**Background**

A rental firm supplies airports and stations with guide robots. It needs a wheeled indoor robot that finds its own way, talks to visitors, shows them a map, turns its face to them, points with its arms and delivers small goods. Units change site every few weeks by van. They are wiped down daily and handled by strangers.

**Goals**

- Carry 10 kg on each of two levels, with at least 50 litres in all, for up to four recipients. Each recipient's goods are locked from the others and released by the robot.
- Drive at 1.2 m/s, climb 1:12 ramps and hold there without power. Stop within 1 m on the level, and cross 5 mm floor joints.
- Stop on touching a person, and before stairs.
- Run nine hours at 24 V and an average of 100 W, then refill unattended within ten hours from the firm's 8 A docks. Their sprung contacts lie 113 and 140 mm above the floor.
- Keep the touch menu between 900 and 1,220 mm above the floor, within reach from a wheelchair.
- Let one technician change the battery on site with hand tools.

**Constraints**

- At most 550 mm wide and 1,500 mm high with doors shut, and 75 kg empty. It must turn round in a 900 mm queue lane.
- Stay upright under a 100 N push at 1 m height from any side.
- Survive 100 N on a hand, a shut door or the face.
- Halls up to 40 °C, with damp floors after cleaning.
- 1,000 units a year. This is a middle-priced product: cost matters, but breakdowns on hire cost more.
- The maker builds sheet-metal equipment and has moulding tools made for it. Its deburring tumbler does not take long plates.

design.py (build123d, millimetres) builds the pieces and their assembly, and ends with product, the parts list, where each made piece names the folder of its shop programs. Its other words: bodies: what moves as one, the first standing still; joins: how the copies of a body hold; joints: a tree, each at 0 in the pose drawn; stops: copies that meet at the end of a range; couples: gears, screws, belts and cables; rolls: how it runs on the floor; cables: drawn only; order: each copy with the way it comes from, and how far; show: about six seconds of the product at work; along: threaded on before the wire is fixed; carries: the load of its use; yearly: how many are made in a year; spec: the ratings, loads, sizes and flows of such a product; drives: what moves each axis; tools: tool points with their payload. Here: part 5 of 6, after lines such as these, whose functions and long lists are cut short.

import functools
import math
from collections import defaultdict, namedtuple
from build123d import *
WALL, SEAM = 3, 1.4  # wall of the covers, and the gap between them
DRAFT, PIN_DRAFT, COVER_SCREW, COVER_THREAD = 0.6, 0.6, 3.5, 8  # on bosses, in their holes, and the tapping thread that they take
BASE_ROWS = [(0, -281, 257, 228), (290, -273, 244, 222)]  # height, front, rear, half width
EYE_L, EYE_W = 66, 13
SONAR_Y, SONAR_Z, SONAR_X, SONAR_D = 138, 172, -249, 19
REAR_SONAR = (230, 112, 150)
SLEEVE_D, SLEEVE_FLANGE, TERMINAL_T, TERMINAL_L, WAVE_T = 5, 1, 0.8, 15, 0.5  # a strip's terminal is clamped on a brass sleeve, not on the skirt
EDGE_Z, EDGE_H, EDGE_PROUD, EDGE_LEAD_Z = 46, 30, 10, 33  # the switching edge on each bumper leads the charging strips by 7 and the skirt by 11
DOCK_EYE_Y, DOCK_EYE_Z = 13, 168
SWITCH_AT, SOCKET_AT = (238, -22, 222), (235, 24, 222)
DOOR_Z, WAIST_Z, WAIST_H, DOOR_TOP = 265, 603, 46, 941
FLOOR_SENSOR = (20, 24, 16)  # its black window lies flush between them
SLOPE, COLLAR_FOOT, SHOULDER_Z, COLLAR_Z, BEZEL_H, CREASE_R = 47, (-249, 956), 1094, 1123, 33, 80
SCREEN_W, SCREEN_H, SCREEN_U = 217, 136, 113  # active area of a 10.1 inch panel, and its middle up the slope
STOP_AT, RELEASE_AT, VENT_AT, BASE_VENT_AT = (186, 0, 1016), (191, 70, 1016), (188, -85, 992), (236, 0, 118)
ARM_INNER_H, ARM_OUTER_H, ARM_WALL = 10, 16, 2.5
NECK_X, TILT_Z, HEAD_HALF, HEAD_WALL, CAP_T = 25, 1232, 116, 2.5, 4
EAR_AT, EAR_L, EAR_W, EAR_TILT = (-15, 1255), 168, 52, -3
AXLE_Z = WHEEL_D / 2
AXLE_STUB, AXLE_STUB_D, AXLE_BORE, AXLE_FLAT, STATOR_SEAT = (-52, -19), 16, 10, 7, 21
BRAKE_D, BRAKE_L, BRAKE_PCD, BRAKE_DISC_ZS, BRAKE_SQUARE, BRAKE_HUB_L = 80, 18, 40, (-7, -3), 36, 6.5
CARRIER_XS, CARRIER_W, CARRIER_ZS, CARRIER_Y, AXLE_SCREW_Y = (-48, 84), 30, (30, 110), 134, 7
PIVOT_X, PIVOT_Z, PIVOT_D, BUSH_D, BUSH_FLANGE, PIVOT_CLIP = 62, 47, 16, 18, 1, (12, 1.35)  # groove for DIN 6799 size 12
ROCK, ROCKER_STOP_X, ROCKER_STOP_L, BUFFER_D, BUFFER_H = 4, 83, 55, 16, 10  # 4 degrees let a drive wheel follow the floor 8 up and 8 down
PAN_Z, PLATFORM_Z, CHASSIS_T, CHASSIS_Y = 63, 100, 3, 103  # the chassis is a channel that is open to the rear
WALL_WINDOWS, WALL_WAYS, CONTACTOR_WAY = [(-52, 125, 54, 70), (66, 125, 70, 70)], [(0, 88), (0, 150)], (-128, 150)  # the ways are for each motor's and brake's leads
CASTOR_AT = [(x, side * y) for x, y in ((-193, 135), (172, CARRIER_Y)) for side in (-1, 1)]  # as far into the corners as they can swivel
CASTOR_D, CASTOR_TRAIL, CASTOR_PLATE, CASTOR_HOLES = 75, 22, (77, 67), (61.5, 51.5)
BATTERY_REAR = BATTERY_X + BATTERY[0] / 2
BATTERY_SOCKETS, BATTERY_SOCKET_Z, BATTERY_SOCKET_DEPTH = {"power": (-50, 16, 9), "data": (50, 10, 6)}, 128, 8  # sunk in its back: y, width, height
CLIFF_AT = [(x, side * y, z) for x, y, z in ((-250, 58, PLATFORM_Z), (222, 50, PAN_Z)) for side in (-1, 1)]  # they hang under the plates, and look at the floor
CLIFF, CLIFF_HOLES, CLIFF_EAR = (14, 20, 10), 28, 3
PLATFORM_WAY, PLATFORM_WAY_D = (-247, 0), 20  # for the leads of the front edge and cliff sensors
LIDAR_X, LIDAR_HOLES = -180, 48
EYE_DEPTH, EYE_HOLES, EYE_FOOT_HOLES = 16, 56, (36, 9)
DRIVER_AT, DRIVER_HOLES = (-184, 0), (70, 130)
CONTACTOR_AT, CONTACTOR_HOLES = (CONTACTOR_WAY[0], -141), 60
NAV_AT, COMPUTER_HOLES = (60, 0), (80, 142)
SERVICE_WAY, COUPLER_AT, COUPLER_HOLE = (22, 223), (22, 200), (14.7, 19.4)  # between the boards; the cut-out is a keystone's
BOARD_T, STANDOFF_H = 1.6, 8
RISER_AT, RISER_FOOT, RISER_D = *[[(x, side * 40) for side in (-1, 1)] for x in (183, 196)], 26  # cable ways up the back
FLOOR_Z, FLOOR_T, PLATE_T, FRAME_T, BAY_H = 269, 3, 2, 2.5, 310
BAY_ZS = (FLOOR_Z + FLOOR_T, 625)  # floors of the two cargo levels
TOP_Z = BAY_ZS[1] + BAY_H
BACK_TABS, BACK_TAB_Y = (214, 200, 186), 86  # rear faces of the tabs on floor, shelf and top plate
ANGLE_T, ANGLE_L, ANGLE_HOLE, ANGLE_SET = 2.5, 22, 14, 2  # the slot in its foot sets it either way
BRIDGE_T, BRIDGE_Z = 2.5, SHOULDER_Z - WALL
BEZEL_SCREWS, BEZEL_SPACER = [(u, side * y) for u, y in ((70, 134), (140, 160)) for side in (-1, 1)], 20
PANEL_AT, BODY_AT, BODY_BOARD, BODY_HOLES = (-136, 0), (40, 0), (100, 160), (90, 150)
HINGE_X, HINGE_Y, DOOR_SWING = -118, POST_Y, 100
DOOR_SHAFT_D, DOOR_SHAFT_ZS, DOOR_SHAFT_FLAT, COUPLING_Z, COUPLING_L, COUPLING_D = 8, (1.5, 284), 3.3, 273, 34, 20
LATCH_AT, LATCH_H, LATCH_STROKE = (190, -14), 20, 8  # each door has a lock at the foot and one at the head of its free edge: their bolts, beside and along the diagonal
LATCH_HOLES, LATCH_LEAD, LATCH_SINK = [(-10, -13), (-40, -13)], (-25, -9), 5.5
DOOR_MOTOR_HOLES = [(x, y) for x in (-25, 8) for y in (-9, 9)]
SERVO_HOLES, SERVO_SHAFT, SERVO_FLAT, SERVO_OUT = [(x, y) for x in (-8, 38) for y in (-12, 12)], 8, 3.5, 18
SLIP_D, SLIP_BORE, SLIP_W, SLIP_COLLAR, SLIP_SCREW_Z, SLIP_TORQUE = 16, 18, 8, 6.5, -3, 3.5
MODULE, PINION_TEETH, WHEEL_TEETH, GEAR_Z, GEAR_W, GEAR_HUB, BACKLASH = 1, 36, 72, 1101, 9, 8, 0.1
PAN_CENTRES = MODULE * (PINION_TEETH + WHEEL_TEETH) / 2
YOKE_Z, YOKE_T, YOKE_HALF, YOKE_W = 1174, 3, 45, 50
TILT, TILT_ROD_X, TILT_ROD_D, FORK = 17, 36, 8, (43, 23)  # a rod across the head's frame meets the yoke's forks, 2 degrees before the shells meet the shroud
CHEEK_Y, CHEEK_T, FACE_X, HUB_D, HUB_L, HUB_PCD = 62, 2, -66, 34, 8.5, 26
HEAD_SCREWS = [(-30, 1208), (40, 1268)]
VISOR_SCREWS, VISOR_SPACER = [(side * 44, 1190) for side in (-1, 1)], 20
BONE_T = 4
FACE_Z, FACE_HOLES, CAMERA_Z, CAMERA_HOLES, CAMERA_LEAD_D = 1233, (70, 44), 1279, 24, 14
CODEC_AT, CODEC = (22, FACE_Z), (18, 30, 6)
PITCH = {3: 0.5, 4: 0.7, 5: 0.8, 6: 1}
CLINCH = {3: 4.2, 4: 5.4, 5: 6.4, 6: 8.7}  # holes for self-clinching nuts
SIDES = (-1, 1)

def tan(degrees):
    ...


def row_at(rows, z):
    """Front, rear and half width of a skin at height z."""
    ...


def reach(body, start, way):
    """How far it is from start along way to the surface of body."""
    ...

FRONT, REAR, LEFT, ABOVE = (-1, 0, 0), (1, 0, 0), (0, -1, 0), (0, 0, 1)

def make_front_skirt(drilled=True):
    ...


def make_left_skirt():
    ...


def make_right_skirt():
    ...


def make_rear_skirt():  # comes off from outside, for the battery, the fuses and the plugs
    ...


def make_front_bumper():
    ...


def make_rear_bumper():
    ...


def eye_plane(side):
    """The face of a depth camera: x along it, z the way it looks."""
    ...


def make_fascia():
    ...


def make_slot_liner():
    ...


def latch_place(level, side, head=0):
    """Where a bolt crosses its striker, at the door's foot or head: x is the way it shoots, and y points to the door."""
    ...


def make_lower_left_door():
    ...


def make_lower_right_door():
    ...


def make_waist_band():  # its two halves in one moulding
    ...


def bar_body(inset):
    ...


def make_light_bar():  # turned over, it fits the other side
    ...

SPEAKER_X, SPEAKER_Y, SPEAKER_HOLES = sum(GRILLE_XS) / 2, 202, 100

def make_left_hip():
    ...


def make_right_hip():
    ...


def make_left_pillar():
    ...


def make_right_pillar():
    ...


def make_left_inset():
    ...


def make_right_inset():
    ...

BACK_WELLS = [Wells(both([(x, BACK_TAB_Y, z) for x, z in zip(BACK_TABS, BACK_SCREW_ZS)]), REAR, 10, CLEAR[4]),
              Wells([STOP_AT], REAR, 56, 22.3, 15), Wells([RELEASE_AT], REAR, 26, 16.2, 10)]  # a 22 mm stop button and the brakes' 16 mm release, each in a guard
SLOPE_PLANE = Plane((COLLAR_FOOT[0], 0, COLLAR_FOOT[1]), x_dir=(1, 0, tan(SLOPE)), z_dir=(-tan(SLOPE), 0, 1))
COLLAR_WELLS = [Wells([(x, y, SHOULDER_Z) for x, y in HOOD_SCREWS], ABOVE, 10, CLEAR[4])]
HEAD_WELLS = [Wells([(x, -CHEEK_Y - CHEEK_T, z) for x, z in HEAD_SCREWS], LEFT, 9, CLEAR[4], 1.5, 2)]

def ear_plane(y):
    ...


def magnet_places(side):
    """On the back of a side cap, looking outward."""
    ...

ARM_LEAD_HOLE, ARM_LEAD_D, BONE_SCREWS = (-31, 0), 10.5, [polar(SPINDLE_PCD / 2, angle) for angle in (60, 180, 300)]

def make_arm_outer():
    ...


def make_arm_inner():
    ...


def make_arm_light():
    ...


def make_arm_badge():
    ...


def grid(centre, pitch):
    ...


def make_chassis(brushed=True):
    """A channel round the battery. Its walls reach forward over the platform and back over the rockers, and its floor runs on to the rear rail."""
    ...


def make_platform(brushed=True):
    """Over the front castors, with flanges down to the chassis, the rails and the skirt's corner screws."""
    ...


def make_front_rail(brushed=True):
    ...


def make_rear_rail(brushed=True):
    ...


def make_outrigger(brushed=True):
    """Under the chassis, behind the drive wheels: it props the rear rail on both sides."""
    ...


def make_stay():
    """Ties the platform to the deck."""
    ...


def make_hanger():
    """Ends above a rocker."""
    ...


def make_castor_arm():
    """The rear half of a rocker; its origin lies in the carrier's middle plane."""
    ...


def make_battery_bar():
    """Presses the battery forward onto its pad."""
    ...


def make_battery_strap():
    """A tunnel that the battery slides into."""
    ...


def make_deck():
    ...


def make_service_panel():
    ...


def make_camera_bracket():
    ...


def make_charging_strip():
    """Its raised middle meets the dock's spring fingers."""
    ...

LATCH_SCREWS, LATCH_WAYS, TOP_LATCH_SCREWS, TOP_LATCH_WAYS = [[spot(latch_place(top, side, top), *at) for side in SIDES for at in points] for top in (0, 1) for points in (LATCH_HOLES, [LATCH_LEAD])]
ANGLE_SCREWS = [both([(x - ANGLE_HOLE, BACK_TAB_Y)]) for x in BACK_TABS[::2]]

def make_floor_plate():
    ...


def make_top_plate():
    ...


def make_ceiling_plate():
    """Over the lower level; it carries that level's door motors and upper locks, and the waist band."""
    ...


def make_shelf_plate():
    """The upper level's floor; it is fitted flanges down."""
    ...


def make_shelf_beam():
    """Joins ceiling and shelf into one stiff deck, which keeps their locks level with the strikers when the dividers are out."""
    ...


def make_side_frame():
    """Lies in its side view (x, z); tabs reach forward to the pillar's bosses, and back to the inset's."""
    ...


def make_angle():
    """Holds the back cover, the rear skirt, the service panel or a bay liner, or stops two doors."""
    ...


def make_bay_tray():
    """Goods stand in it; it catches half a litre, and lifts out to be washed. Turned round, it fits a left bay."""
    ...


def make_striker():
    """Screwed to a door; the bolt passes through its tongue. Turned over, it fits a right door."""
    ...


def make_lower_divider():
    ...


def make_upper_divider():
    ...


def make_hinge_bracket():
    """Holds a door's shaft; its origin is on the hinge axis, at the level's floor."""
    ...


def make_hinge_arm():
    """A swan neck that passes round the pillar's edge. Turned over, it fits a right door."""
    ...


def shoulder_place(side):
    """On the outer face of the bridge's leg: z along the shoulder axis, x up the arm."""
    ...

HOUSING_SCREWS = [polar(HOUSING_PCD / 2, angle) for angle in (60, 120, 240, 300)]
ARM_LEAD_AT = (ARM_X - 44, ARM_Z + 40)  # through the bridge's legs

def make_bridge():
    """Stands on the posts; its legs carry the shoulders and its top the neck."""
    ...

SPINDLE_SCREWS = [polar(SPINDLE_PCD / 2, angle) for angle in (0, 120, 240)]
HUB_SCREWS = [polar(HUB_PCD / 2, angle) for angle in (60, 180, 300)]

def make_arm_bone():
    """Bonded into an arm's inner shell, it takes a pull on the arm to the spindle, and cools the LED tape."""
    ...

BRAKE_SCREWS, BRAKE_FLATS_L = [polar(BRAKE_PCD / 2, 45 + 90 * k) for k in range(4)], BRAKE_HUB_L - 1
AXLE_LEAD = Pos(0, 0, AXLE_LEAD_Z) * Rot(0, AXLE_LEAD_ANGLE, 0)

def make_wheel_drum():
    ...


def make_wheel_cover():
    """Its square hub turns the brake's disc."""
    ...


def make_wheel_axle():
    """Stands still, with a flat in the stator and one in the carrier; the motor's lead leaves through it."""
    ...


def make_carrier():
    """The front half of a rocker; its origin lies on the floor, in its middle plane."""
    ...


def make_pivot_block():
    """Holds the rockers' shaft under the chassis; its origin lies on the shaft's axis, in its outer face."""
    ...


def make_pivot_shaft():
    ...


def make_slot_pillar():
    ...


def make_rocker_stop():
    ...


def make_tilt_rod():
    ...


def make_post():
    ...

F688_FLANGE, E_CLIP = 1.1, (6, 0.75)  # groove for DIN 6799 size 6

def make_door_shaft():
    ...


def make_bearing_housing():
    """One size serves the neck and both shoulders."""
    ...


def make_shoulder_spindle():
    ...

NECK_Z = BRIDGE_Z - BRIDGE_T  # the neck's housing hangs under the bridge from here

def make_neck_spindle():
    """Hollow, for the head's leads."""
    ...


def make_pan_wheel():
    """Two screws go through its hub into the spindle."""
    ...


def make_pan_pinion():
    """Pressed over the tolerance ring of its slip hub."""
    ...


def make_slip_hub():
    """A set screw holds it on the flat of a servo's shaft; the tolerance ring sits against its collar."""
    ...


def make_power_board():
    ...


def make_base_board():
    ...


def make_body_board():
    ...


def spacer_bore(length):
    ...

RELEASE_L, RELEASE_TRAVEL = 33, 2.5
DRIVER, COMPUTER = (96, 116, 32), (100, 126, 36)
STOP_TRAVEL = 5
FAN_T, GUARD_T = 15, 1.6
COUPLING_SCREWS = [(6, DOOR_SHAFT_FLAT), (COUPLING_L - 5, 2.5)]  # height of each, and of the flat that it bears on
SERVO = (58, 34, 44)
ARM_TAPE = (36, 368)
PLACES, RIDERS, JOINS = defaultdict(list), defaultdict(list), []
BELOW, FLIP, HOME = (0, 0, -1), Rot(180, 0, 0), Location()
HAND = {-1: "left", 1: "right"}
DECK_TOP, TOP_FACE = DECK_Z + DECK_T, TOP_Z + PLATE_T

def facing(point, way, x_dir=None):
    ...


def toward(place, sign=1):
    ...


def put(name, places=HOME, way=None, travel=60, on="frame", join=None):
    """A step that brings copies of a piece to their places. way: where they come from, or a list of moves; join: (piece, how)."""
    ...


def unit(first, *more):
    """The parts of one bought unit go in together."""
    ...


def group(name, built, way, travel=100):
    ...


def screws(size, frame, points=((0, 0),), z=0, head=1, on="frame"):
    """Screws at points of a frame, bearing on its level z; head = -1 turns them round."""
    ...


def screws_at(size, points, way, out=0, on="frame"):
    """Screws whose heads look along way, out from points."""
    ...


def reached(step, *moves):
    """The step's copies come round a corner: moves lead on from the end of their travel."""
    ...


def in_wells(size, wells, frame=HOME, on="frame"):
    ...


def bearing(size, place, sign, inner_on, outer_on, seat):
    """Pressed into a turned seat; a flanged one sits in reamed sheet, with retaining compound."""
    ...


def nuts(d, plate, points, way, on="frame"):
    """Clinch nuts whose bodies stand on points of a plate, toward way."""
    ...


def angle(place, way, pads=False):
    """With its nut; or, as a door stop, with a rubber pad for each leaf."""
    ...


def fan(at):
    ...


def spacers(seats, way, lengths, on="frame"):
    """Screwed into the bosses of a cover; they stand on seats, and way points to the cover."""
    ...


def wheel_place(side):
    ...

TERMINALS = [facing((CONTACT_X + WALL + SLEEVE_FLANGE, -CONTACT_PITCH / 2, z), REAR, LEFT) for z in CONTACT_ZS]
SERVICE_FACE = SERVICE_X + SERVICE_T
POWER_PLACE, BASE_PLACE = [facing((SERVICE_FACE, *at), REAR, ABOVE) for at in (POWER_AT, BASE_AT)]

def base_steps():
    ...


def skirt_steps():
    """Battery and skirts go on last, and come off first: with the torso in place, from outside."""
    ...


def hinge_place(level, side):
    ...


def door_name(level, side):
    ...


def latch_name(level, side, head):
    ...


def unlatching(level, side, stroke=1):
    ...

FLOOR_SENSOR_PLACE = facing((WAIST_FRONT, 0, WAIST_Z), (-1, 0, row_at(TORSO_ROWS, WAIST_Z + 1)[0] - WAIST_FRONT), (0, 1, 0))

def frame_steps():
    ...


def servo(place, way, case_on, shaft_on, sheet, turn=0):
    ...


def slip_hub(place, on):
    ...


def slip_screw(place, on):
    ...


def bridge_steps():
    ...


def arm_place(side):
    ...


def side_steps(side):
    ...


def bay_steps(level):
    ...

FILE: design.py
def hood_steps():
    order, slope = [], SLOPE_PLANE.location
    for x, z, points in zip(BACK_TABS[::2], (BAY_ZS[0], TOP_FACE), ANGLE_SCREWS):
        order += [*[step for side in SIDES for step in angle(Pos(x, side * BACK_TAB_Y, z), REAR)], reached(screws("M4x8", HOME, points, z + ANGLE_T), (0, 0, 20), (100, 0, 0))]
    panel = [put("Bezel", slope), put("Touch screen", slope * Pos(SCREEN_U, 0, BEZEL_H - WALL), toward(slope, -1), join=("Bezel", "glue")),
             *spacers([(slope * Pos(u, y)).position for u, y in BEZEL_SCREWS], toward(slope), [BEZEL_SPACER] * len(BEZEL_SCREWS))]
    order += group("hood", [put("Shoulder shell"), *group("bezel", panel, toward(slope)), screws("M4x8", slope, BEZEL_SCREWS, -WALL, -1)], ABOVE, 260)
    return order + [put("Collar", HOME, ABOVE, 90), in_wells("M4x10", COLLAR_WELLS[0]), put("Neck shroud", Pos(NECK_X, 0, COLLAR_Z), ABOVE, join=("Collar", "glue"))]


def tilt_place(y, side):
    return facing((NECK_X, side * y, TILT_Z), (0, side, 0), ABOVE)


def head_steps():
    yoke, hub, pivot = Pos(NECK_X, 0, YOKE_Z), tilt_place(CHEEK_Y, -1), tilt_place(CHEEK_Y + CHEEK_T, 1)
    slip, seats = hub * Pos(0, 0, -HUB_L), [(FACE_X, y, z) for y, z in VISOR_SCREWS]
    display, camera = [facing((FACE_X, 0, z), FRONT, (0, 1, 0)) for z in (FACE_Z, CAMERA_Z)]
    order = [*group("yoke", [put("Yoke", yoke, on="neck"), bearing("F688", tilt_place(YOKE_HALF + F688_FLANGE, 1) * FLIP, -1, "head", "neck", "Yoke")], ABOVE, 20),
             screws("M4x8", yoke, [(y, x) for x, y in SPINDLE_SCREWS], YOKE_T, on="neck"), *servo(tilt_place(YOKE_HALF - YOKE_T, -1), (0, 1, 0), "neck", "head", YOKE_T),
             *group("tilt hub", [*slip_hub(slip, "head"), put("Tilt hub", hub, LEFT, 12, "head", ("Tolerance ring", "press"))], LEFT, 20), slip_screw(slip, "head")]
    face = [put("Head frame", Pos(NECK_X, 0, TILT_Z), on="head"), *[nuts(4, "Head frame", [(x, side * CHEEK_Y, z) for x, z in HEAD_SCREWS], (0, -side, 0), "head") for side in SIDES],
            nuts(3, "Head frame", [(pivot * Pos(x, y, -CHEEK_T)).position for x, y in HUB_SCREWS], LEFT, "head"), put("Face display", display, FRONT, 20, "head"), screws("M3x6", display, grid((0, 0), FACE_HOLES), -CHEEK_T, -1, "head"),
            put("Face camera", camera, FRONT, 20, "head"), screws("M3x6", camera, [(side * CAMERA_HOLES / 2, 0) for side in SIDES], -CHEEK_T, -1, "head"),
            put("Microphone codec", facing((FACE_X + CHEEK_T, *CODEC_AT), REAR, (0, 1, 0)), REAR, 20, "head", ("Head frame", "glue")),
            *group("visor", [put("Visor", on="head"), *spacers(seats, FRONT, [VISOR_SPACER] * 2, "head")], FRONT), screws_at("M4x8", seats, REAR, CHEEK_T, "head"),
            put("Tilt rod", facing((NECK_X - TILT_ROD_X, CHEEK_Y, TILT_Z), LEFT), ABOVE, 80, "head"),
            *[screws("M4x8", tilt_place(CHEEK_Y + CHEEK_T, side) * Pos(0, -side * TILT_ROD_X), on="head") for side in SIDES]]
    order += [*group("face", face, FRONT, 140), screws("M3x8", hub, HUB_SCREWS, CHEEK_T, on="head"), put("Tilt pivot", pivot, (0, 1, 0), 35, "head"), screws("M3x8", pivot, HUB_SCREWS, 3, on="head")]
    for side in SIDES:
        shell, out = f"{HAND[side].title()} head shell", (0, side, 0)
        x, _, z = (ear_plane(0) * Pos(EAR_W / 2 + 5, 0)).position
        cap, inward, keepers = f"{HAND[side].title()} side cap", (0, -side, 0), [place * Pos(0, 0, -HEAD_WALL) for place in magnet_places(side)]
        built = [put(shell, on="head"), put("Microphone", facing((x, side * (HEAD_HALF - HEAD_WALL), z), out), inward, 15, "head", (shell, "glue")),
                 keep := put("Keeper", keepers, inward, 10, "head", (shell, "glue"))]
        order += [*group(shell.lower(), built, out, 130), screws_at("M4x6", [(x, side * (CHEEK_Y + CHEEK_T), z) for x, z in HEAD_SCREWS], out, HEAD_WELLS[0].floor, "head")]
        order += group(cap.lower(), [put(cap, on="head"), magnets := put("Cap magnet", keepers, inward, 10, "head", (cap, "glue"))], out, 20)
        JOINS.extend([magnet, keeper, "magnet"] for magnet, keeper in zip(magnets["put"], keep["put"]))
    return order


RELEASE_PLACE = facing(RELEASE_AT, REAR, (0, 1, 0)) * Pos(0, 0, BACK_WELLS[2].floor)


def back_steps():
    stop = facing(STOP_AT, REAR, (0, 1, 0))
    front = stop * Pos(0, 0, BACK_WELLS[1].floor)
    built = [put("Back cover"), *fan(VENT_AT), unit(put("Stop button body", front, REAR, 40), put("Stop button head", front, on="stop button")),
             put("Stop button nut", stop, FRONT, 25), put("Stop button contacts", front, FRONT, 15),
             unit(put("Release body", RELEASE_PLACE, REAR, 50), put("Release button", RELEASE_PLACE, on="release button")), put("Release nut", facing(RELEASE_AT, REAR, (0, 1, 0)), FRONT, 35)]
    return [*group("back cover", built, REAR), in_wells("M4x8", BACK_WELLS[0])]


ORDER = base_steps() + frame_steps() + bridge_steps() + side_steps(-1) + side_steps(1) + bay_steps(0) + bay_steps(1) + hood_steps() + head_steps() + skirt_steps() + back_steps()

# ================================================================ cables
# Sockets on the boards: (x, y) from the board's middle; a left and a right one lie at -y and +y. Plugs that fit each other's sockets have the same pins and volts.
POWER_SOCKETS = {"battery": (-33, -50), "driver": (-33, 0), "riser": (37, -23), "stop": (37, 22), "release": (37, -3), "coil": (37, 48), "strips": (-2, -6), "socket": (-2, 14),
                 "switch": (-2, -21), "computer": (10, 62), "fan": (27, 54), "left brake": (-34, 44), "right brake": (-34, 54), "logic": (-16, 63), "link": (9, 52)}
BASE_SOCKETS = {"front sonar": (-38, 31), "front cliff": (-38, 19), "docking eye": (-38, 6.7), "rear sonar": (-28, 31), "rear cliff": (-28, 19), "front edge": (-28, -5), "rear edge": (-28, 5),
                "battery": (28, 32), "floor sensor": (38, 31), "link": (38, 12), "computer": (38, -6), "driver": (38, -18)}
BODY_PAIRS = {"upper door": (-27, 70), "upper latch": (-9, 70), "arm light": (4, 70), "shoulder": (22, 70), "lower door": (42, 56), "lower latch": (42, 39), "waist light": (42, 28)}
BODY_SOCKETS = {"supply": (41, -13), "stop": (42, 2), "fan": (42, 13), "computer": (-41, -34), "tilt": (-42, 0), "pan": (-42, 34)}
BEND = 3.6  # radius of a cable's bends, in diameters


POWER, SIGNAL, LEAD = "red plastic", "grey plastic", "black rubber"
# Three phases of 1.5 mm2, and a cable for Hall sensors and encoder; their crimped contacts pass the axle and then snap into the plugs.
MOTOR_LEADS = [(2.4, POWER, (0, -0.3, 2.1)), (2.4, POWER, (0, -0.3, -2.1)), (2.4, POWER, (0, -2.1, 0)), (3.2, SIGNAL, (0, 1.7, 0))]


def cable(d, finish, *way, beside=Vector()):
    """A cable along corners, which it rounds; a body's name among them says what carries those that follow."""
    body, corners = "frame", []
    for item in way:
        body, corners = (item, corners) if isinstance(item, str) else (body, corners + [(body, Vector(item) + beside)])
    runs = [(b - a).normalized() for (_, a), (_, b) in zip(corners, corners[1:])]
    start, end = [(body, at - run * beside.dot(run), run) for (body, at), run in ((corners[0], runs[0]), (corners[-1], runs[-1]))]
    through = [start]
    for (body, at), before, after in zip(corners[1:], runs, runs[1:]):
        reach = BEND * d * tan(before.get_angle(after) / 2)
        through += [(body, at - before * reach, before), (body, at + after * reach, after)] if reach > 0.01 else [(body, at, after)]
    return {"d": d, "finish": finish, "through": [[body, [round(v, 2) for v in at], [round(v, 3) for v in run]] for body, at, run in through + [end]]}


def twin(d, *way):
    """A red and a black wire, side by side."""
    return [cable(d, finish, *way, beside=Vector(1, 1, 1) * (0.4 * d * side)) for finish, side in zip((POWER, LEAD), SIDES)]

def bundle(wires, *way):
    """Wires that keep their places in one bundle; each is a diameter, a finish and its offset at the start."""
    corners = [Vector(item) for item in way if not isinstance(item, str)]
    runs = [(b - a).normalized() for a, b in zip(corners, corners[1:])]
    laid = []
    for d, finish, offset in wires:
        offset, own = Vector(offset), []
        for corner, before, after in zip(corners, runs[:1] + runs, runs + runs[-1:]):
            mitre = (before + after).normalized()
            own.append(corner + offset - before * (offset.dot(mitre) / before.dot(mitre)))
            offset -= mitre * (2 * offset.dot(mitre))
        laid.append(cable(d, finish, *[item if isinstance(item, str) else own.pop(0) for item in way]))
    return laid


BOARD_FACE = SERVICE_FACE + STANDOFF_H + BOARD_T


def plug(place, at, x):
    """Into a socket on the service panel, from x."""
    _, y, z = (place * Pos(at)).position
    return [(x, y, z), (BOARD_FACE, y, z)]


def power_plug(name, x):
    return plug(POWER_PLACE, POWER_SOCKETS[name], x)


def base_plug(name, x, side=1):
    return plug(BASE_PLACE, (BASE_SOCKETS[name][0], -side * BASE_SOCKETS[name][1] if name.endswith(("sonar", "cliff", "eye")) else BASE_SOCKETS[name][1]), x)


def body_plug(name, z, side=1):
    x, y = (BODY_PAIRS | BODY_SOCKETS)[name]
    return [(BODY_AT[0] + x, side * y, z), (BODY_AT[0] + x, side * y, TOP_FACE + STANDOFF_H + BOARD_T)]


def riser(side, lane, low, high):
    """Up a cable way of the back; lane is its place in the holes."""
    (foot, y), (x, _) = RISER_FOOT[1], RISER_AT[1]
    corners = [(foot, low), (foot, FLOOR_Z + 30), (x, WAIST_Z - 45)] if low < FLOOR_Z else [(x, low)]
    return [(x + lane[0], side * (y + lane[1]), z) for x, z in corners + [(x, high)]]


def lane(y, z, start, end):
    """Along the battery, inside the chassis: power runs on the left, the sensors' leads on the right."""
    return [(start, y, z), (end, y, z)]


NAV_FRONT, NAV_REAR, DRIVER_REAR = NAV_AT[0] - COMPUTER[0] / 2, NAV_AT[0] + COMPUTER[0] / 2, DRIVER_AT[0] + DRIVER[0] / 2
PANEL_REAR, PANEL_TOP, DRIVER_LEFT = PANEL_AT[0] + COMPUTER[0] / 2, TOP_FACE + COMPUTER[2], -DRIVER[1] / 2


def base_cables():
    (x, y), z, (way_y, way_z) = CONTACTOR_AT, CONTACTOR_WAY[1], SERVICE_WAY
    power, data = [(BATTERY_REAR - BATTERY_SOCKET_DEPTH, at, BATTERY_SOCKET_Z) for at, *_ in BATTERY_SOCKETS.values()]
    nose, tail, _ = row_at(BASE_ROWS, EDGE_LEAD_Z)
    barrels = [(place * Pos(TERMINAL_L, 0, 2.2)).position for place in TERMINALS]
    minus, plus = [plug(POWER_PLACE, Vector(POWER_SOCKETS["driver"]) + Vector(0, side * 3.6), 204) for side in (1, -1)]
    stop_back, release_back = STOP_AT[0] - 44.5, (RELEASE_PLACE * Pos(0, 0, -RELEASE_L)).position
    return [*twin(4.5, power, (200, *power[1:]), *power_plug("battery", 200)),
            cable(3, SIGNAL, data, (200, *data[1:]), *base_plug("battery", 200)),
            cable(4, SIGNAL, *power_plug("link", 208)[::-1], *base_plug("link", 208)),
            *twin(1.5, (nose, 0, EDGE_LEAD_Z), (*PLATFORM_WAY, EDGE_LEAD_Z), (*PLATFORM_WAY, 143), (-205, 62, 143), *lane(93, 131, -190, 186), *base_plug("front edge", 186)),
            *twin(1.5, (tail, 0, EDGE_LEAD_Z), (237, 0, EDGE_LEAD_Z), (237, 0, 57), (237, 79, 57), (212, 79, 130), *base_plug("rear edge", 212)),
            cable(4.5, POWER, *plus[::-1], *lane(-86, 140, 204, -70), (x + 5, -86, z), (x + 10, y + 4, z)),
            cable(4.5, POWER, (x - 10, y + 4, z), (x - 5, -86, z), (-172, -80, 124), (-172, DRIVER_LEFT, 124)),
            cable(4.5, LEAD, *minus[::-1], *lane(-79, 132, 204, -152), (-152, DRIVER_LEFT, 124)),
            *twin(1.5, (x, y + 20, z - 7), (x, -94, z - 7), *lane(-94, 128, x + 25, 190), *power_plug("coil", 190)),
            cable(3.5, LEAD, (DRIVER_REAR, -14, 128), (-116, -14, 128), *lane(-79, 141, -116, 194), *power_plug("logic", 194)),  # the driver's logic supply and its enable
            *[cable(2.5, finish, at, (at.X, -50, at.Z), *lane(-93, height, -205, 198), *power_plug("strips", 198)) for finish, at, height in zip((LEAD, POWER), barrels, (133, 137))],
            cable(5, POWER, (SOCKET_AT[0] - 13.5, *SOCKET_AT[1:]), (202, *SOCKET_AT[1:]), *power_plug("socket", 202)),
            *twin(1.5, (SWITCH_AT[0] - 14.6, *SWITCH_AT[1:]), (190, *SWITCH_AT[1:]), *power_plug("switch", 190)),
            cable(3, POWER, (NAV_REAR, way_y - 2, 212), (125, way_y - 2, 212), (145, way_y - 2, way_z), (186, way_y - 2, way_z), *power_plug("computer", 186)),
            cable(3, SIGNAL, (NAV_REAR, way_y + 2, 212), (125, way_y + 2, 212), (145, way_y + 2, way_z), (186, way_y + 2, way_z), *base_plug("computer", 186)),
            *twin(1.3, (BASE_VENT_AT[0] - FAN_T, -28, BASE_VENT_AT[2] + 20), (211, -28, BASE_VENT_AT[2] + 20), *power_plug("fan", 211)),
            cable(4, SIGNAL, (DRIVER_REAR, 14, 128), (-116, 14, 128), *lane(86, 138, -116, 204), *base_plug("driver", 204)),
            cable(4, SIGNAL, (LIDAR_X + 30, 18, 214), (NAV_FRONT, 18, 214)),
            cable(7, POWER, power_plug("riser", 0)[1], *riser(-1, (0, -4), power_plug("riser", 0)[1][2], 985), *body_plug("supply", 985)),
            cable(3.5, "yellow plastic", *power_plug("stop", 200)[::-1], *riser(1, (0, 6), 241, 960), (150, 46, 985), (120, 46, STOP_AT[2]), (120, 5.5, STOP_AT[2]), (stop_back, 5.5, STOP_AT[2])),
            cable(3.5, "yellow plastic", (stop_back, -5.5, STOP_AT[2] - 12), (120, -5.5, STOP_AT[2] - 12), *body_plug("stop", 996)),
            *twin(1.3, *power_plug("release", 192)[::-1], *riser(1, (-4, -6), 241, 975), (150, release_back.Y, 990), (150, release_back.Y, release_back.Z), release_back),
            cable(3, SIGNAL, base_plug("floor sensor", 0)[1], *riser(1, (4, 8), base_plug("floor sensor", 0)[1][2], WAIST_Z), (-200, 0, WAIST_Z), (FLOOR_SENSOR_PLACE * Pos(0, 0, -FLOOR_SENSOR[2])).position),
            cable(4.5, "blue plastic", (NAV_REAR, *COUPLER_AT), (SERVICE_FACE - 14, *COUPLER_AT)),
            cable(4.5, "blue plastic", (SERVICE_FACE + 14, *COUPLER_AT), (RISER_FOOT[1][0], *COUPLER_AT), *riser(1, (0, -1), 236, 992), (-50, 45, 992), (-68, 45, 958), (PANEL_REAR, 45, 958))]


def top_cables():
    back = (SLOPE_PLANE.location * Pos(SCREEN_U, 30, BEZEL_H - WALL - 13)).position
    neck = lambda x, y, z: (NECK_X + x, y, z)
    into_head = lambda y, lane, z, end=(FACE_X, 0): [(PANEL_REAR, y, 960), (-60, y, 960), (-20, y, 1010), neck(lane, y, 1010), neck(lane, y, 1046), "neck", neck(lane, y, YOKE_Z + 2), neck(lane, y, YOKE_Z + 22),
                                    "head", (-44, 3 * y, YOKE_Z + 22), (-44, end[1], z), (*end, z)]
    return [cable(5, SIGNAL, (-150, 30, PANEL_TOP), (-150, 30, back.Z - (-150 - back.X) / tan(SLOPE)), back),
            cable(4, POWER, (PANEL_REAR, -34, 965), (-60, -34, 965), (-35, -34, 980), *body_plug("computer", 980)),
            *twin(1.3, (VENT_AT[0] - FAN_T, VENT_AT[1] + 28, 1005), (150, VENT_AT[1] + 28, 1005), *body_plug("fan", 1005)),
            cable(3.5, LEAD, (NECK_X + PAN_CENTRES + 25, 0, NECK_Z - SERVO[2]), (NECK_X + PAN_CENTRES + 25, 0, 1018), *body_plug("pan", 1018)),
            cable(3.5, LEAD, body_plug("tilt", 0)[1], body_plug("tilt", 975)[0], neck(4, -2, 1015), neck(4, -2, 1046), "neck", neck(4, -2, TILT_Z - 14)),
            cable(4, SIGNAL, *into_head(3.5, -2, FACE_Z)), cable(4, SIGNAL, *into_head(-3.5, -3, CAMERA_Z)),
            cable(3, SIGNAL, *into_head(0, 0.5, CODEC_AT[1], (FACE_X + CHEEK_T + CODEC[2], CODEC_AT[0])))]


def side_cables(side):
    """What runs on the left and on the right alike."""
    on_side = lambda *points: [(x, side * y, z) for x, y, z in points]
    on = lambda place, *points: [(place * Pos(point)).position for point in points]
    arm, hub, eye = arm_place(side), wheel_place(side), Location(eye_plane(side))
    (lead_x, lead_z), motor_y, gap, hand = ARM_LEAD_AT, HINGE_Y - 71.5, WAIST_Z, HAND[side]
    latch = lambda start, z: on_side((*LATCH_WAYS[1], start), (*LATCH_WAYS[1], z), (-110, 24, z), (120, 24, z))
    brake, (cliff_x, cliff_y, _), (rear_x, rear_y, _) = (hub * Pos(BRAKE_D / 2, 0, AXLE_STUB[1] + 5)).position, CLIFF_AT[1], CLIFF_AT[3]
    codec = (FACE_X + CHEEK_T + CODEC[2] / 2, CODEC_AT[0] + 3 * side)
    ear_x, _, ear_z = (ear_plane(0) * Pos(EAR_W / 2 + 5, 0)).position
    brake_z, rear_z, shift = WALL_WAYS[1][1], PAN_Z - CLIFF[2] + 2, 2.5 * side
    return [*bundle(MOTOR_LEADS, *on_side((DRIVER_REAR, 46, 120), (-116, 46, 120), (-116, 84, 120), (0, 84, 120), (0, 84, AXLE_Z)), f"{hand} carrier", *on_side((0, 112, AXLE_Z)), *on(hub * AXLE_LEAD, (0, 0, 0), (0, 0, 17))),
            cable(3.5, LEAD, f"{hand} carrier", brake, (0, brake.Y, brake_z), "frame", *lane(side * 86, brake_z, 0, 188), *power_plug(f"{hand} brake", 188)),
            cable(3.5, SIGNAL, *on(eye, (-side * (EYE_L / 2 + 3), 0, -11), (-side * (EYE_L / 2 + 24), 0, -11)), *on_side((-190, 72, 200), (-50, 72, 200), (-20, 59, 210), (NAV_FRONT, 59, 210))),
            cable(3, SIGNAL, *on_side((SONAR_X + 15.5, SONAR_Y, SONAR_Z), (-215, SONAR_Y, SONAR_Z)), *lane(79, 144 + shift, -215, 192), *base_plug("front sonar", 192, side)),
            cable(3, SIGNAL, *on_side((cliff_x, cliff_y - CLIFF[1] / 2, PLATFORM_Z - CLIFF[2] + 2), (PLATFORM_WAY[0], 4, PLATFORM_Z - CLIFF[2] + 2), (PLATFORM_WAY[0], 4, 150)), (-205, 62, 150 + shift),
                  *lane(79, 134 + shift, -180, 196), *base_plug("front cliff", 196, side)),
            cable(2, SIGNAL, *on_side((row_at(BASE_ROWS, DOCK_EYE_Z)[0] + 8, DOCK_EYE_Y, DOCK_EYE_Z), (-240, DOCK_EYE_Y, DOCK_EYE_Z)), *lane(93, 139 + shift, -205, 184), *base_plug("docking eye", 184, side)),
            cable(3, SIGNAL, *on_side((REAR_SONAR[0] - 15.5, *REAR_SONAR[1:]), (200, *REAR_SONAR[1:])), *base_plug("rear sonar", 200, side)),
            cable(3, SIGNAL, *on_side((rear_x, rear_y + CLIFF[1] / 2, rear_z), (rear_x, 82, rear_z), (rear_x, 82, 120), (208, 82, 152)), *base_plug("rear cliff", 208, side)),
            *twin(1.5, *on_side((PANEL_REAR, 55, 958), (-72, 55, 958), (-55, 55, 998)), *riser(side, (-6, 7), 342, 998)[::-1], *on_side((177, 165, 342), (135, 197, 342), (SPEAKER_X + 43, 197, 342))),
            cable(4, LEAD, *on_side((HINGE_X, motor_y, gap - 6.5), (HINGE_X, 70, gap - 6.5), (140, 70, gap)), *riser(side, (7.5, 3), gap, 975), *body_plug("lower door", 975, side)),
            cable(3, LEAD, *latch(BAY_ZS[0] + LATCH_SINK, FLOOR_Z - 9), *riser(side, (7.5, -4), FLOOR_Z - 9, 968), *body_plug("lower latch", 968, side)),
            *twin(1.3, *on_side((-reach(bar_body(WALL + 2), (0, 90, 0), FRONT), 90, gap + 1), (-200, 90, gap + 1), (-150, 32, gap + 8)), *riser(side, (0, -8), gap + 8, 963), *body_plug("waist light", 963, side)),
            cable(4, LEAD, *on_side((HINGE_X, motor_y + 4, TOP_FACE + 22.5), (HINGE_X, motor_y + 4, 982)), *body_plug("upper door", 982, side)),
            cable(3, LEAD, *latch(BAY_ZS[0] + BAY_H - LATCH_SINK, gap - 7), *riser(side, (4, -7), gap - 7, 972), *body_plug("lower latch", 972, side)),
            cable(3, LEAD, *on_side((*TOP_LATCH_WAYS[1], TOP_Z - LATCH_SINK), (*TOP_LATCH_WAYS[1], 977)), *body_plug("upper latch", 977, side)),
            cable(3, LEAD, *latch(BAY_ZS[1] + LATCH_SINK, gap + 2), *riser(side, (-8, 0), gap + 2, 980), *body_plug("upper latch", 980, side)),
            cable(3.5, LEAD, *on(shoulder_place(side), (30, 0, -BRIDGE_T - SERVO[2]), (30, 0, -BRIDGE_T - SERVO[2] - 20)), *body_plug("shoulder", 1000, side)),
            *twin(1.3, *body_plug("arm light", lead_z, side)[::-1], *on_side((lead_x, 90, lead_z), (lead_x, 180, lead_z), (lead_x, 180, lead_z + 34), (lead_x + 34, 180, lead_z + 34)),  # a slack loop
                  f"{HAND[side]} arm", *on(arm, (*ARM_LEAD_HOLE, -45), (*ARM_LEAD_HOLE, 4), (20, 0, 4), (ARM_TAPE[0] + 4, 0, ARM_WALL - ARM_INNER_H + BONE_T + 1.5))),
            *twin(1, "head", *on_side((ear_x, HEAD_HALF - HEAD_WALL - 4.5, ear_z), (ear_x, 85, ear_z), (ear_x, 75, 1298)), (*codec, 1298), (*codec, CODEC_AT[1] + CODEC[1] / 2))]


# Rails, all from the 24 V 40 Ah battery (50 A management board; 42 A with everything at its peak) through the power board, each on a fuse of its own:
#   24 V drives, 30 A fuse, through the contactor, on 4 mm2: motor driver (2 x 7 A rated, 2 x 15 A peak; phases, Hall sensors and encoder through each axle).
#   The main switch turns on a transistor, which feeds the base and the body.
#   24 V base, 3 A fuse (2.3 A): the lower converter, the motor driver's logic (0.5 A fuse), and the stop loop (1.5 A fuse) with the contactor's coil and both brakes (0.42 A each).
#   24 V body, 10 A fuse (9 A at most): up the left riser to the body board.
#   24 V joints, through the body board's 10 A relay: four H-bridges (door motors with their encoders, 0.6 A each, limited to 1 A), four pairs of locks (0.6 A a pair, 0.75 A fuses;
#       their switches, in series, report shut and locked, which zeroes the door's encoder and frees the wheels) and four RS485 servos (pan, tilt, shoulders; 1 A each, 1.5 A fuses).
#   Stop button (yellow cables): one contact feeds the contactor's coil, the driver's enable and both brakes; the other feeds the relay's coil (0.5 A fuse).
#       So every motor stops, springs close the brakes and the locks, and the computers stay on. Main switch, base fuse and a flat battery close them too.
#   A transistor lies in that loop, behind the button. It opens when a switching edge is pressed or the charger's plug bridges its third pin, both without the controller,
#       and 50 ms after the controller's last pulse, which it holds back on a drop, a silent sensor or a silent driver.
#   Release button: while it is held it feeds both brakes from the charging rail (1.5 A fuse), whatever stop button, main switch or base fuse do, and nothing else.
#       The robot switches itself off with 2 Ah left, which lift the brakes for two hours.
#   12 V 3 A, power board: lower computer, fan and base board. That computer feeds and reads lidar and depth cameras.
#       The base board has the inertial sensor, CAN to that computer and the motor driver, RS485 to sonars, cliff sensors, floor sensor and battery (charge, current, heat),
#       and inputs for docking eyes, switching edges, the stop loop, the charger's plug and the dock's voltage.
#   12 V 3 A, body board: upper computer (with CAN to the body board, Ethernet to the lower one, screen, speakers, face display, face camera and the microphones' codec), upper fan and the four lights.
#   Ground meets the frame at one plated fixing hole of the power board.
#   Charging, 29 V 8 A, 10 A fuse: strips and socket, each behind diodes, so that they are dead to the touch. The battery's board ends the charge.
#   Every lead between base and torso ends in a plug on the service panel, and the front skirt's leads have plugs in line.
CABLES = base_cables() + top_cables() + side_cables(-1) + side_cables(1)

# ================================================================ the product
SILVER, BLACK, OPAL = "#b6b7bb paint", "#141416 paint", "#eef3ff plastic"
MADE = [  # material, finish, pieces
    ("ABS", SILVER, "Front skirt, Left skirt, Right skirt, Rear skirt, Fascia, Lower left door, Lower right door, Upper left door, Upper right door, Left hip, Right hip, "
                    "Left pillar, Right pillar, Back cover, Shoulder shell, Left side cap, Right side cap, Arm outer, Arm inner"),
    ("ABS", BLACK, "Left inset, Right inset, Waist band, Collar, Bezel, Left head shell, Right head shell"),
    ("ABS", "#1c1c1e plastic", "Neck shroud"), ("ABS", "#3a3b3e plastic", "Slot liner, Bay liner, Bay tray"), ("rubber CR", "black rubber", "Front bumper, Rear bumper"),
    ("PC", "#0b0c10 plastic", "Visor"), ("PC", OPAL, "Light bar, Arm light"), ("acrylic", "#7f95d8 plastic", "Arm badge"),
    ("steel DC01", "zinc steel", "Chassis, Platform, Front rail, Rear rail, Outrigger, Stay, Hanger, Battery bar, Battery strap, Camera bracket, Angle, Hinge bracket, Striker, Head frame"), ("structural steel S355", "zinc steel", "Bridge"),
    ("steel DC01", "#26272a paint", "Floor plate, Top plate, Shelf plate"),
    ("aluminium 5052-H32", "aluminium", "Deck, Service panel, Side frame, Shelf beam, Yoke, Arm bone"), ("aluminium 5052-H32", "#26272a paint", "Lower divider, Upper divider, Ceiling plate"), ("brass C260", "nickel", "Charging strip"), ("aluminium 6063-T6", "aluminium", "Post"),
    ("aluminium 6061-T6", "aluminium", "Wheel drum, Wheel cover, Carrier, Castor arm, Pivot block, Rocker stop, Tilt rod, Hinge arm, Bearing housing, Shoulder spindle, Neck spindle, Tilt hub"),
    ("steel C45", "blackened steel", "Wheel axle, Pivot shaft, Door shaft, Tilt pivot, Pan pinion, Slip hub"), ("aluminium 6061-T6", "black anodised aluminium", "Slot pillar"),
    ("acetal (POM)", "white plastic", "Pan wheel"), ("FR4", "green plastic", "Power board, Base board, Body board")]


def thread(d, start, end, male=False, pitch=None):
    return {"male": male, "d": d, "pitch": pitch or PITCH[d], "from": list(start), "to": list(end)}


def tapped(d, points, z0, z1):
    return [thread(d, (x, y, z0), (x, y, z1)) for x, y in points]


def bought(name, material, finish, grams, threads=None):
    return {"bought": name, "material": material, "finish": finish, "grams": grams} | ({"threads": threads} if threads else {})


HUB_MOTOR = "frameless outer-rotor motor 130 x 26, 24 V 150 W, 6 N m, Hall sensors and encoder reader"
CASTOR = "swivel castor, top plate 77 x 67 for M6, 75 x 25 polyurethane, offset 22, 75 kg"
DOOR_MOTOR = "worm gear motor 24 V, 10 rpm, 1 N m, 46 x 32, Hall encoder"
LATCH = "solenoid locker lock 24 V 0.3 A, 8 mm stroke, spring to lock, with door and bolt switches"
BRAKE = "slim spring-applied brake 4 N m, 24 V 10 W, 80 x 18, for a square hub"
BUS_SERVO = "bus servo 24 V 25 W, 300:1, 2.5 N m rated, 12-bit absolute encoder"
FAN = "60 mm fan, 15 thick, 12 V 1.8 W"
STOP = "latching emergency stop, 22 mm mount, mushroom 40, two break contacts 6 A"
SOCKET = "GX20 panel socket with nut, 3 pins, 10 A"
RELEASE = "stainless push button with nut, 16 mm panel thread, momentary, 3 A"
BOUGHT = {
    "Stator": bought(HUB_MOTOR, "electrical steel", "copper", 1150), "Magnet ring": bought(HUB_MOTOR, "steel", "nickel", 400),
    "Encoder ring": bought("magnetic encoder ring 44 x 52 x 4, 4096 counts", "ferrite", "black", 10),
    "Tyre": bought("solid polyurethane tyre 170 x 46, bore 146", "rubber", "black rubber", 310),
    "Brake": bought(BRAKE, "steel", "zinc steel", 470, tapped(4, BRAKE_SCREWS, AXLE_STUB[1], AXLE_STUB[1] + 7)), "Brake disc": bought(BRAKE, "phenolic laminate", "dark grey", 15),
    "Rocker bush": bought("flanged plain bush 16 x 18 x 12, flange 24, steel backed, PTFE lined", "steel", "steel", 6),
    "Tolerance ring": bought("torque-limiting tolerance ring 16 x 18 x 8, slips at 3.5 N m", "stainless spring steel 301", "stainless steel", 1.2),
    **{f"{end} edge": bought("pressure-sensitive switching edge 30 x 10, self-adhesive, with 8k2 end resistor", "rubber", "black rubber", grams) for end, grams in (("Front", 110), ("Rear", 100))},
    "Cliff sensor": bought("infrared time-of-flight cliff sensor, 12 V 0.3 W, RS485", "ABS", "black plastic", 5),
    "Floor sensor": bought("time-of-flight floor sensor, field 100 x 60 degrees, aimed 45 degrees down, 12 V 1 W, RS485", "PC", "black plastic", 12),
    "Coupler": bought("RJ45 keystone coupler", "ABS", "black plastic", 9),
    "Release body": bought(RELEASE, "stainless steel 304", "stainless steel", 13.7, [thread(16, (0, 0, 0), (0, 0, -15), True, 1)]),
    "Release button": bought(RELEASE, "stainless steel 304", "stainless steel", 2.3), "Release nut": bought(RELEASE, "brass", "nickel", 2.4, [thread(16, (0, 0, 0), (0, 0, -3), False, 1)]),
    **{name: bought(f"hexagon spacer 7 x {length}, M4 inside, with a 3.5 x 8 tapping stud for plastics", "steel", "zinc steel", round(0.33 * length, 1),
                    [thread(4, (0, 0, 0), (0, 0, spacer_bore(length))), thread(COVER_SCREW, (0, 0, length), (0, 0, length + COVER_THREAD), True, -1.3)])
       for name in PLACES if name.startswith("Spacer") for length in [int(name.split()[1])]},
    "Skirt stud": bought("keyhole stud 8.6 x 5, with a 3.5 x 8 tapping thread for plastics", "steel", "zinc steel", 3, [thread(COVER_SCREW, (0, 0, 0), (0, 0, -COVER_THREAD), True, -1.3)]),
    "Contact sleeve": bought("flanged brass compression limiter M3, 5 x 3, flange 8", "brass", "brass", 0.6), "Wave washer": {"bought": "DIN137 M3"},
    "Ring terminal": bought("crimp ring terminal M3, 0.5-1.5 mm2", "copper", "tin", 0.6), "Axle bush": bought("rubber cable bush for a 10 mm hole", "rubber", "black rubber", 0.4),
    "Dowel 4x8": {"bought": "ISO2338 4x8"}, "Dowel 4x12": bought("hardened dowel pin 4 m6 x 12, steel, ISO 8734", "hardened steel, 60 HRC", "ground steel", 1.18),
    "Buffer": bought("rubber buffer 16 x 10, with an M6 x 10 stud", "rubber", "black rubber", 6, [thread(6, (0, 0, 0), (0, 0, 10), True)]),
    "Cable bush": bought("rubber cable bush for a 26 mm hole", "rubber", "black rubber", 1.3), "Small cable bush": bought("rubber cable bush for a 15 mm hole", "rubber", "black rubber", 0.7),
    "Platform bush": bought("rubber cable bush for a 20 mm hole", "rubber", "black rubber", 1),
    "Castor plate": bought(CASTOR, "zinc steel", "zinc steel", 153), "Castor fork": bought(CASTOR, "zinc steel", "zinc steel", 194), "Castor wheel": bought(CASTOR, "rubber", "grey", 87),
    "Battery": bought("lithium-ion battery 24 V 40 Ah, with 50 A protection board, thermistor and RS485 charge gauge", "ABS", "#23406e plastic", 4900),
    "Motor driver": bought("dual hub motor driver 24 V 2 x 15 A, CAN, with a separate logic supply", "aluminium", "black anodised aluminium", 420),
    "Computer": bought("fanless quad-core computer 12 V 15 W, with CAN, Wi-Fi and amplifier", "aluminium", "black anodised aluminium", 520),
    "Contactor": bought("DC contactor 50 A, 24 V coil", "PA6", "black plastic", 160),
    "Lidar": bought("2D lidar 270 degrees, 20 m, 12 V 4 W", "PC", "black plastic", 170, tapped(3, grid((0, 0), (LIDAR_HOLES, LIDAR_HOLES)), 0, 6)),
    "Depth camera": bought("stereo depth camera module, USB 5 V 2 W", "aluminium", "black plastic", 36, tapped(3, [(s * EYE_HOLES / 2, 0) for s in SIDES], -EYE_DEPTH, 6 - EYE_DEPTH)),
    "Sonar": bought("ultrasonic sensor 19 mm, 12 V, RS485", "ABS", "black plastic", 12), "Docking eye": bought("infrared receiver 5 mm, 3.3 V", "PC", "black plastic", 0.3),
    "Main switch": {"bought": "SWITCH rocker"},
    "Charge socket": bought(SOCKET, "zinc", "nickel", 19.6, [thread(20, (0, 0, 0), (0, 0, 13), True, 1)]), "Socket nut": bought(SOCKET, "brass", "nickel", 2.4, [thread(20, (0, 0, 2), (0, 0, 4), False, 1)]),
    "Fan guard": bought("wire finger guard for a 60 mm fan", "steel", "nickel", 8), "Battery pad": bought("self-adhesive EVA foam, 3 mm", "foam", "black rubber", 2),
    "Lead sleeve": bought("silicone sleeve 8 x 7", "rubber", "white plastic", 0.1), "Door pad": {"bought": "FOOT 10x3"},
    "Divider lip": bought("self-adhesive rubber strip 12 x 1, 258 long", "rubber", "black rubber", 3.7),
    "Cap magnet": {"bought": "MAGNET 8x3"}, "Keeper": bought("large washer ISO7093 M4, 12 x 1", "zinc steel", "zinc steel", 0.8),
    **{f"M{d} clinch nut": {"bought": f"CLINCH M{d}"} for d in CLINCH},
    "Fan frame": bought(FAN, "PBT-GF30", "black plastic", 24), "Fan rotor": bought(FAN, "PBT-GF30", "dark grey plastic", 17),
    "Stop button body": bought(STOP, "PA6", "black plastic", 14, [thread(22, (0, 0, -13), (0, 0, -0.5), True, 1.5)]), "Stop button head": bought(STOP, "PA6", "red plastic", 14),
    "Stop button nut": bought(STOP, "PA6", "grey plastic", 4, [thread(22, (0, 0, -6), (0, 0, 0), False, 1.5)]), "Stop button contacts": bought(STOP, "PA6", "grey plastic", 28),
    "Speaker box": bought("speaker box with two 36 mm drivers, 4 ohm 5 W", "ABS", "black plastic", 75),
    "Door motor": bought(DOOR_MOTOR, "zinc", "zinc steel", 147, tapped(3, DOOR_MOTOR_HOLES, 0, -5)), "Door motor shaft": bought(DOOR_MOTOR, "steel", "steel", 8),
    "Slip coupling": bought("friction slip coupling with Oldham disc, 8 to 6 mm, 1.5 N m", "steel", "steel", 55, [thread(4, (3, 0, z), (COUPLING_D / 2, 0, z)) for z, _ in COUPLING_SCREWS]),
    "Latch": bought(LATCH, "steel", "zinc steel", 42), "Latch bolt": bought(LATCH, "steel", "steel", 7),
    "Servo": bought(BUS_SERVO, "aluminium", "black anodised aluminium", 175, tapped(3, SERVO_HOLES, 0, -7)), "Servo shaft": bought(BUS_SERVO, "steel", "steel", 15),
    "Touch screen": bought("10.1 inch touch screen 1280 x 800, 12 V 5 W", "glass", "#35508f plastic", 380),
    "Face display": bought("4.3 inch display module, 5 V 1 W", "glass", "black plastic", 70, tapped(3, grid((0, 0), FACE_HOLES), 0, 5)),
    "Face camera": bought("colour camera module, field 80 x 60 degrees, USB 5 V 1 W", "ABS", "black plastic", 10, tapped(3, [(s * CAMERA_HOLES / 2, 0) for s in SIDES], 0, 5)),
    "Microphone": bought("electret microphone 9.7 x 4.5", "aluminium", "black", 0.7),
    "Microphone codec": bought("USB audio codec module with two microphone inputs, 5 V, self-adhesive", "ABS", "black plastic", 5),
    "Arm tape": bought("LED tape 12 V 3 W, 10 mm, self-adhesive", "FR4", "white plastic", 5), "Waist tape": bought("LED tape 12 V 1 W, 5 mm, self-adhesive", "FR4", "white plastic", 1.5),
    "Slot nut": bought("T-slot nut M5, slot 6, with sprung ball", "steel", "zinc steel", 3.5, [thread(5, (0, 0, -0.8), (0, 0, -5.1))]),
    "Board standoff": bought("brass board spacer M3, 8 long, with a 6 mm stud", "brass", "brass", 1.8, [thread(3, (0, 0, 0), (0, 0, -6), True), thread(3, (0, 0, 8), (0, 0, 2))]),
    "Circlip": bought("shaft circlip DIN 471 25 x 1.2, groove 23.9 x 1.3", "spring steel", "blackened steel", 1.8) | {"flexible": True},
    "E-clip": {"bought": "DIN6799 6"}, "Rocker clip": {"bought": "DIN6799 12"}, "Liner pin": {"bought": "STANDOFF M4x12"}, "Insert": {"bought": "INSERT M3x5"},
    **{f"{size} {part} ring": {"bought": f"BEARING {size}"} for size in ("6003", "6805") for part in ("inner", "outer")},
    **{f"F688 {part} ring": bought("flanged ball bearing F688 8 x 16 x 5", "steel", "steel", grams) for part, grams in (("inner", 1.2), ("outer", 3))},
    **{name: {"bought": f"{'ISO4026' if 'set' in name else 'ISO7380' if name[0] == 'M' else 'TAPPING'} {name.split()[0]}"} for name in PLACES if name.endswith("screw")}}

DOORS = [(level, side, door_name(level, side), 2 * level + (3 + side) // 2) for level in (0, 1) for side in SIDES]
PAIR = [(side, HAND[side], (3 + side) // 2) for side in SIDES]
LOCKS = [(level, side, head, latch_name(level, side, head)) for level in (0, 1) for head in (0, 1) for side in SIDES]
PAN, SWING = 80, (-5, 50)


def joint(name, on, at, axis, limits=None, kind="hinge", moves=None, **more):
    return {"name": name, "type": kind, "on": on, "moves": moves or name, "at": list(at), "axis": list(axis)} | ({"range": list(limits)} if limits else {}) | more


JOINTS = [joint(f"{hand} rocker", "frame", (PIVOT_X, side * CARRIER_Y, PIVOT_Z), (0, 1, 0), (-ROCK, ROCK), moves=f"{hand} carrier", holds_by="load") for side, hand, _ in PAIR]
JOINTS += [joint(f"{hand} wheel", f"{hand} carrier", wheel_place(side).position, LEFT) for side, hand, _ in PAIR]
for number, (x, y) in enumerate(CASTOR_AT, 1):
    JOINTS += [joint(f"castor {number}", "frame" if x < 0 else f"{HAND[math.copysign(1, y)]} carrier", (x, y, PLATFORM_Z), ABOVE), joint(f"castor wheel {number}", f"castor {number}", (x + CASTOR_TRAIL, y, CASTOR_D / 2), LEFT)]
JOINTS += [joint(lock, "frame", latch_place(level, side, head).position, unlatching(level, side), (0, LATCH_STROKE), "slide") for level, side, head, lock in LOCKS]
JOINTS += [joint(leaf, "frame", hinge_place(level, side).position, (0, 0, -side), (0, DOOR_SWING), after={latch_name(level, side, head): LATCH_STROKE for head in (0, 1)}) for level, side, leaf, _ in DOORS]
JOINTS += [joint("pan", "frame", (NECK_X, 0, NECK_Z), ABOVE, (-PAN, PAN), moves="neck"), joint("pinion", "frame", (NECK_X + PAN_CENTRES, 0, GEAR_Z), ABOVE),
           joint("tilt", "neck", (NECK_X, 0, TILT_Z), (0, 1, 0), (-TILT, TILT), moves="head"),
           *[joint(f"{hand} shoulder", "frame", shoulder_place(side).position, (0, 1, 0), SWING, moves=f"{hand} arm") for side, hand, _ in PAIR],
           *[joint(f"fan {number}", "frame", at, REAR) for number, at in enumerate((BASE_VENT_AT, VENT_AT), 1)], joint("stop button", "frame", STOP_AT, FRONT, (0, STOP_TRAVEL), "slide"),
           joint("release button", "frame", RELEASE_AT, FRONT, (0, RELEASE_TRAVEL), "slide")]


def drive(name, by, rated, peak, speed, brake=False):
    return {"joint": name, "by": by, "rated": rated, "peak": peak, "speed": speed, "brake": brake}


def geared(number):
    return [f"Servo-{number}", f"Servo shaft-{number}"]


DRIVES = [*[drive(f"{hand} wheel", [f"Stator-{n}", f"Magnet ring-{n}"], 6, 15, 810, True) for _, hand, n in PAIR],
          *[drive(leaf, [f"Door motor-{n}", f"Door motor shaft-{n}"], 1, 1.5, 48) for *_, leaf, n in DOORS],
          *[drive(lock, [f"Latch-{n}", f"Latch bolt-{n}"], 5, 8, 100) for n, (*_, lock) in enumerate(LOCKS, 1)],
          drive("pan", geared(1), 4.5, 6.3, 60), *[drive(f"{hand} shoulder", geared(1 + n), 2.5, SLIP_TORQUE, 120) for _, hand, n in PAIR], drive("tilt", geared(4), 2.5, SLIP_TORQUE, 120)]
OPEN, UNLATCHED = {leaf: DOOR_SWING for *_, leaf, _ in DOORS}, {lock: LATCH_STROKE for *_, lock in LOCKS}

if __name__ == "__main__":
    assembly = Compound(children=[
        PLACES["Chassis"][0] * make_chassis(),  # Chassis-1
        PLACES["Front bumper"][0] * make_front_bumper(),  # Front bumper-1
        PLACES["Rear bumper"][0] * make_rear_bumper(),  # Rear bumper-1
        PLACES["Platform"][0] * make_platform(),  # Platform-1
        PLACES["Front rail"][0] * make_front_rail(),  # Front rail-1
        PLACES["Rear rail"][0] * make_rear_rail(),  # Rear rail-1
        PLACES["Outrigger"][0] * make_outrigger(),  # Outrigger-1

        *[place * make_stay() for place in PLACES["Stay"]],  # Stay
        *[place * make_hanger() for place in PLACES["Hanger"]],  # Hanger
        *[place * make_wheel_axle() for place in PLACES["Wheel axle"]],  # Wheel axle
        *[place * make_wheel_cover() for place in PLACES["Wheel cover"]],  # Wheel cover
        *[place * make_wheel_drum() for place in PLACES["Wheel drum"]],  # Wheel drum
        *[place * make_carrier() for place in PLACES["Carrier"]],  # Carrier
        *[place * make_castor_arm() for place in PLACES["Castor arm"]],  # Castor arm
        *[place * make_pivot_block() for place in PLACES["Pivot block"]],  # Pivot block
        PLACES["Pivot shaft"][0] * make_pivot_shaft(),  # Pivot shaft-1
        *[place * make_rocker_stop() for place in PLACES["Rocker stop"]],  # Rocker stop
        PLACES["Service panel"][0] * make_service_panel(),  # Service panel-1
        PLACES["Tilt rod"][0] * make_tilt_rod(),  # Tilt rod-1
        PLACES["Front skirt"][0] * make_front_skirt(),  # Front skirt-1
        *[place * make_charging_strip() for place in PLACES["Charging strip"]],  # Charging strip
        PLACES["Left skirt"][0] * make_left_skirt(),  # Left skirt-1
        PLACES["Right skirt"][0] * make_right_skirt(),  # Right skirt-1
        PLACES["Power board"][0] * make_power_board(),  # Power board-1
        PLACES["Deck"][0] * make_deck(),  # Deck-1
        *[place * make_slot_pillar() for place in PLACES["Slot pillar"]],  # Slot pillar
        *[place * make_camera_bracket() for place in PLACES["Camera bracket"]],  # Camera bracket
        PLACES["Slot liner"][0] * make_slot_liner(),  # Slot liner-1
        PLACES["Fascia"][0] * make_fascia(),  # Fascia-1
        PLACES["Rear skirt"][0] * make_rear_skirt(),  # Rear skirt-1
        PLACES["Battery bar"][0] * make_battery_bar(),  # Battery bar-1
        PLACES["Battery strap"][0] * make_battery_strap(),  # Battery strap-1
        PLACES["Floor plate"][0] * make_floor_plate(),  # Floor plate-1
        *[place * make_angle() for place in PLACES["Angle"]],  # Angle
        *[place * make_post() for place in PLACES["Post"]],  # Post
        *[place * make_side_frame() for place in PLACES["Side frame"]],  # Side frame
        PLACES["Waist band"][0] * make_waist_band(),  # Waist band-1
        *[place * make_light_bar() for place in PLACES["Light bar"]],  # Light bar
        *[place * make_hinge_bracket() for place in PLACES["Hinge bracket"]],  # Hinge bracket
        *[place * make_hinge_arm() for place in PLACES["Hinge arm"]],  # Hinge arm
        *[place * make_door_shaft() for place in PLACES["Door shaft"]],  # Door shaft
        PLACES["Ceiling plate"][0] * make_ceiling_plate(),  # Ceiling plate-1
        PLACES["Shelf plate"][0] * make_shelf_plate(),  # Shelf plate-1
        PLACES["Shelf beam"][0] * make_shelf_beam(),  # Shelf beam-1
        PLACES["Base board"][0] * make_base_board(),  # Base board-1
        *[place * make_striker() for place in PLACES["Striker"]],  # Striker
        *[place * make_bay_tray() for place in PLACES["Bay tray"]],  # Bay tray
        *[place * make_slip_hub() for place in PLACES["Slip hub"]],  # Slip hub
        PLACES["Top plate"][0] * make_top_plate(),  # Top plate-1
        PLACES["Body board"][0] * make_body_board(),  # Body board-1
        PLACES["Bridge"][0] * make_bridge(),  # Bridge-1
        *[place * make_bearing_housing() for place in PLACES["Bearing housing"]],  # Bearing housing
        PLACES["Pan pinion"][0] * make_pan_pinion(),  # Pan pinion-1
        PLACES["Neck spindle"][0] * make_neck_spindle(),  # Neck spindle-1
        PLACES["Pan wheel"][0] * make_pan_wheel(),  # Pan wheel-1
        PLACES["Left hip"][0] * make_left_hip(),  # Left hip-1
        PLACES["Left pillar"][0] * make_left_pillar(),  # Left pillar-1
        PLACES["Left inset"][0] * make_left_inset(),  # Left inset-1
        *[place * make_arm_inner() for place in PLACES["Arm inner"]],  # Arm inner
        *[place * make_arm_bone() for place in PLACES["Arm bone"]],  # Arm bone
        *[place * make_shoulder_spindle() for place in PLACES["Shoulder spindle"]],  # Shoulder spindle
        *[place * make_arm_outer() for place in PLACES["Arm outer"]],  # Arm outer
        *[place * make_arm_light() for place in PLACES["Arm light"]],  # Arm light
        *[place * make_arm_badge() for place in PLACES["Arm badge"]],  # Arm badge
        PLACES["Right hip"][0] * make_right_hip(),  # Right hip-1
        PLACES["Right pillar"][0] * make_right_pillar(),  # Right pillar-1
        PLACES["Right inset"][0] * make_right_inset(),  # Right inset-1
        PLACES["Lower left door"][0] * make_lower_left_door(),  # Lower left door-1
        PLACES["Lower right door"][0] * make_lower_right_door(),  # Lower right door-1
        PLACES["Lower divider"][0] * make_lower_divider(),  # Lower divider-1
        PLACES["Upper divider"][0] * make_upper_divider(),  # Upper divider-1
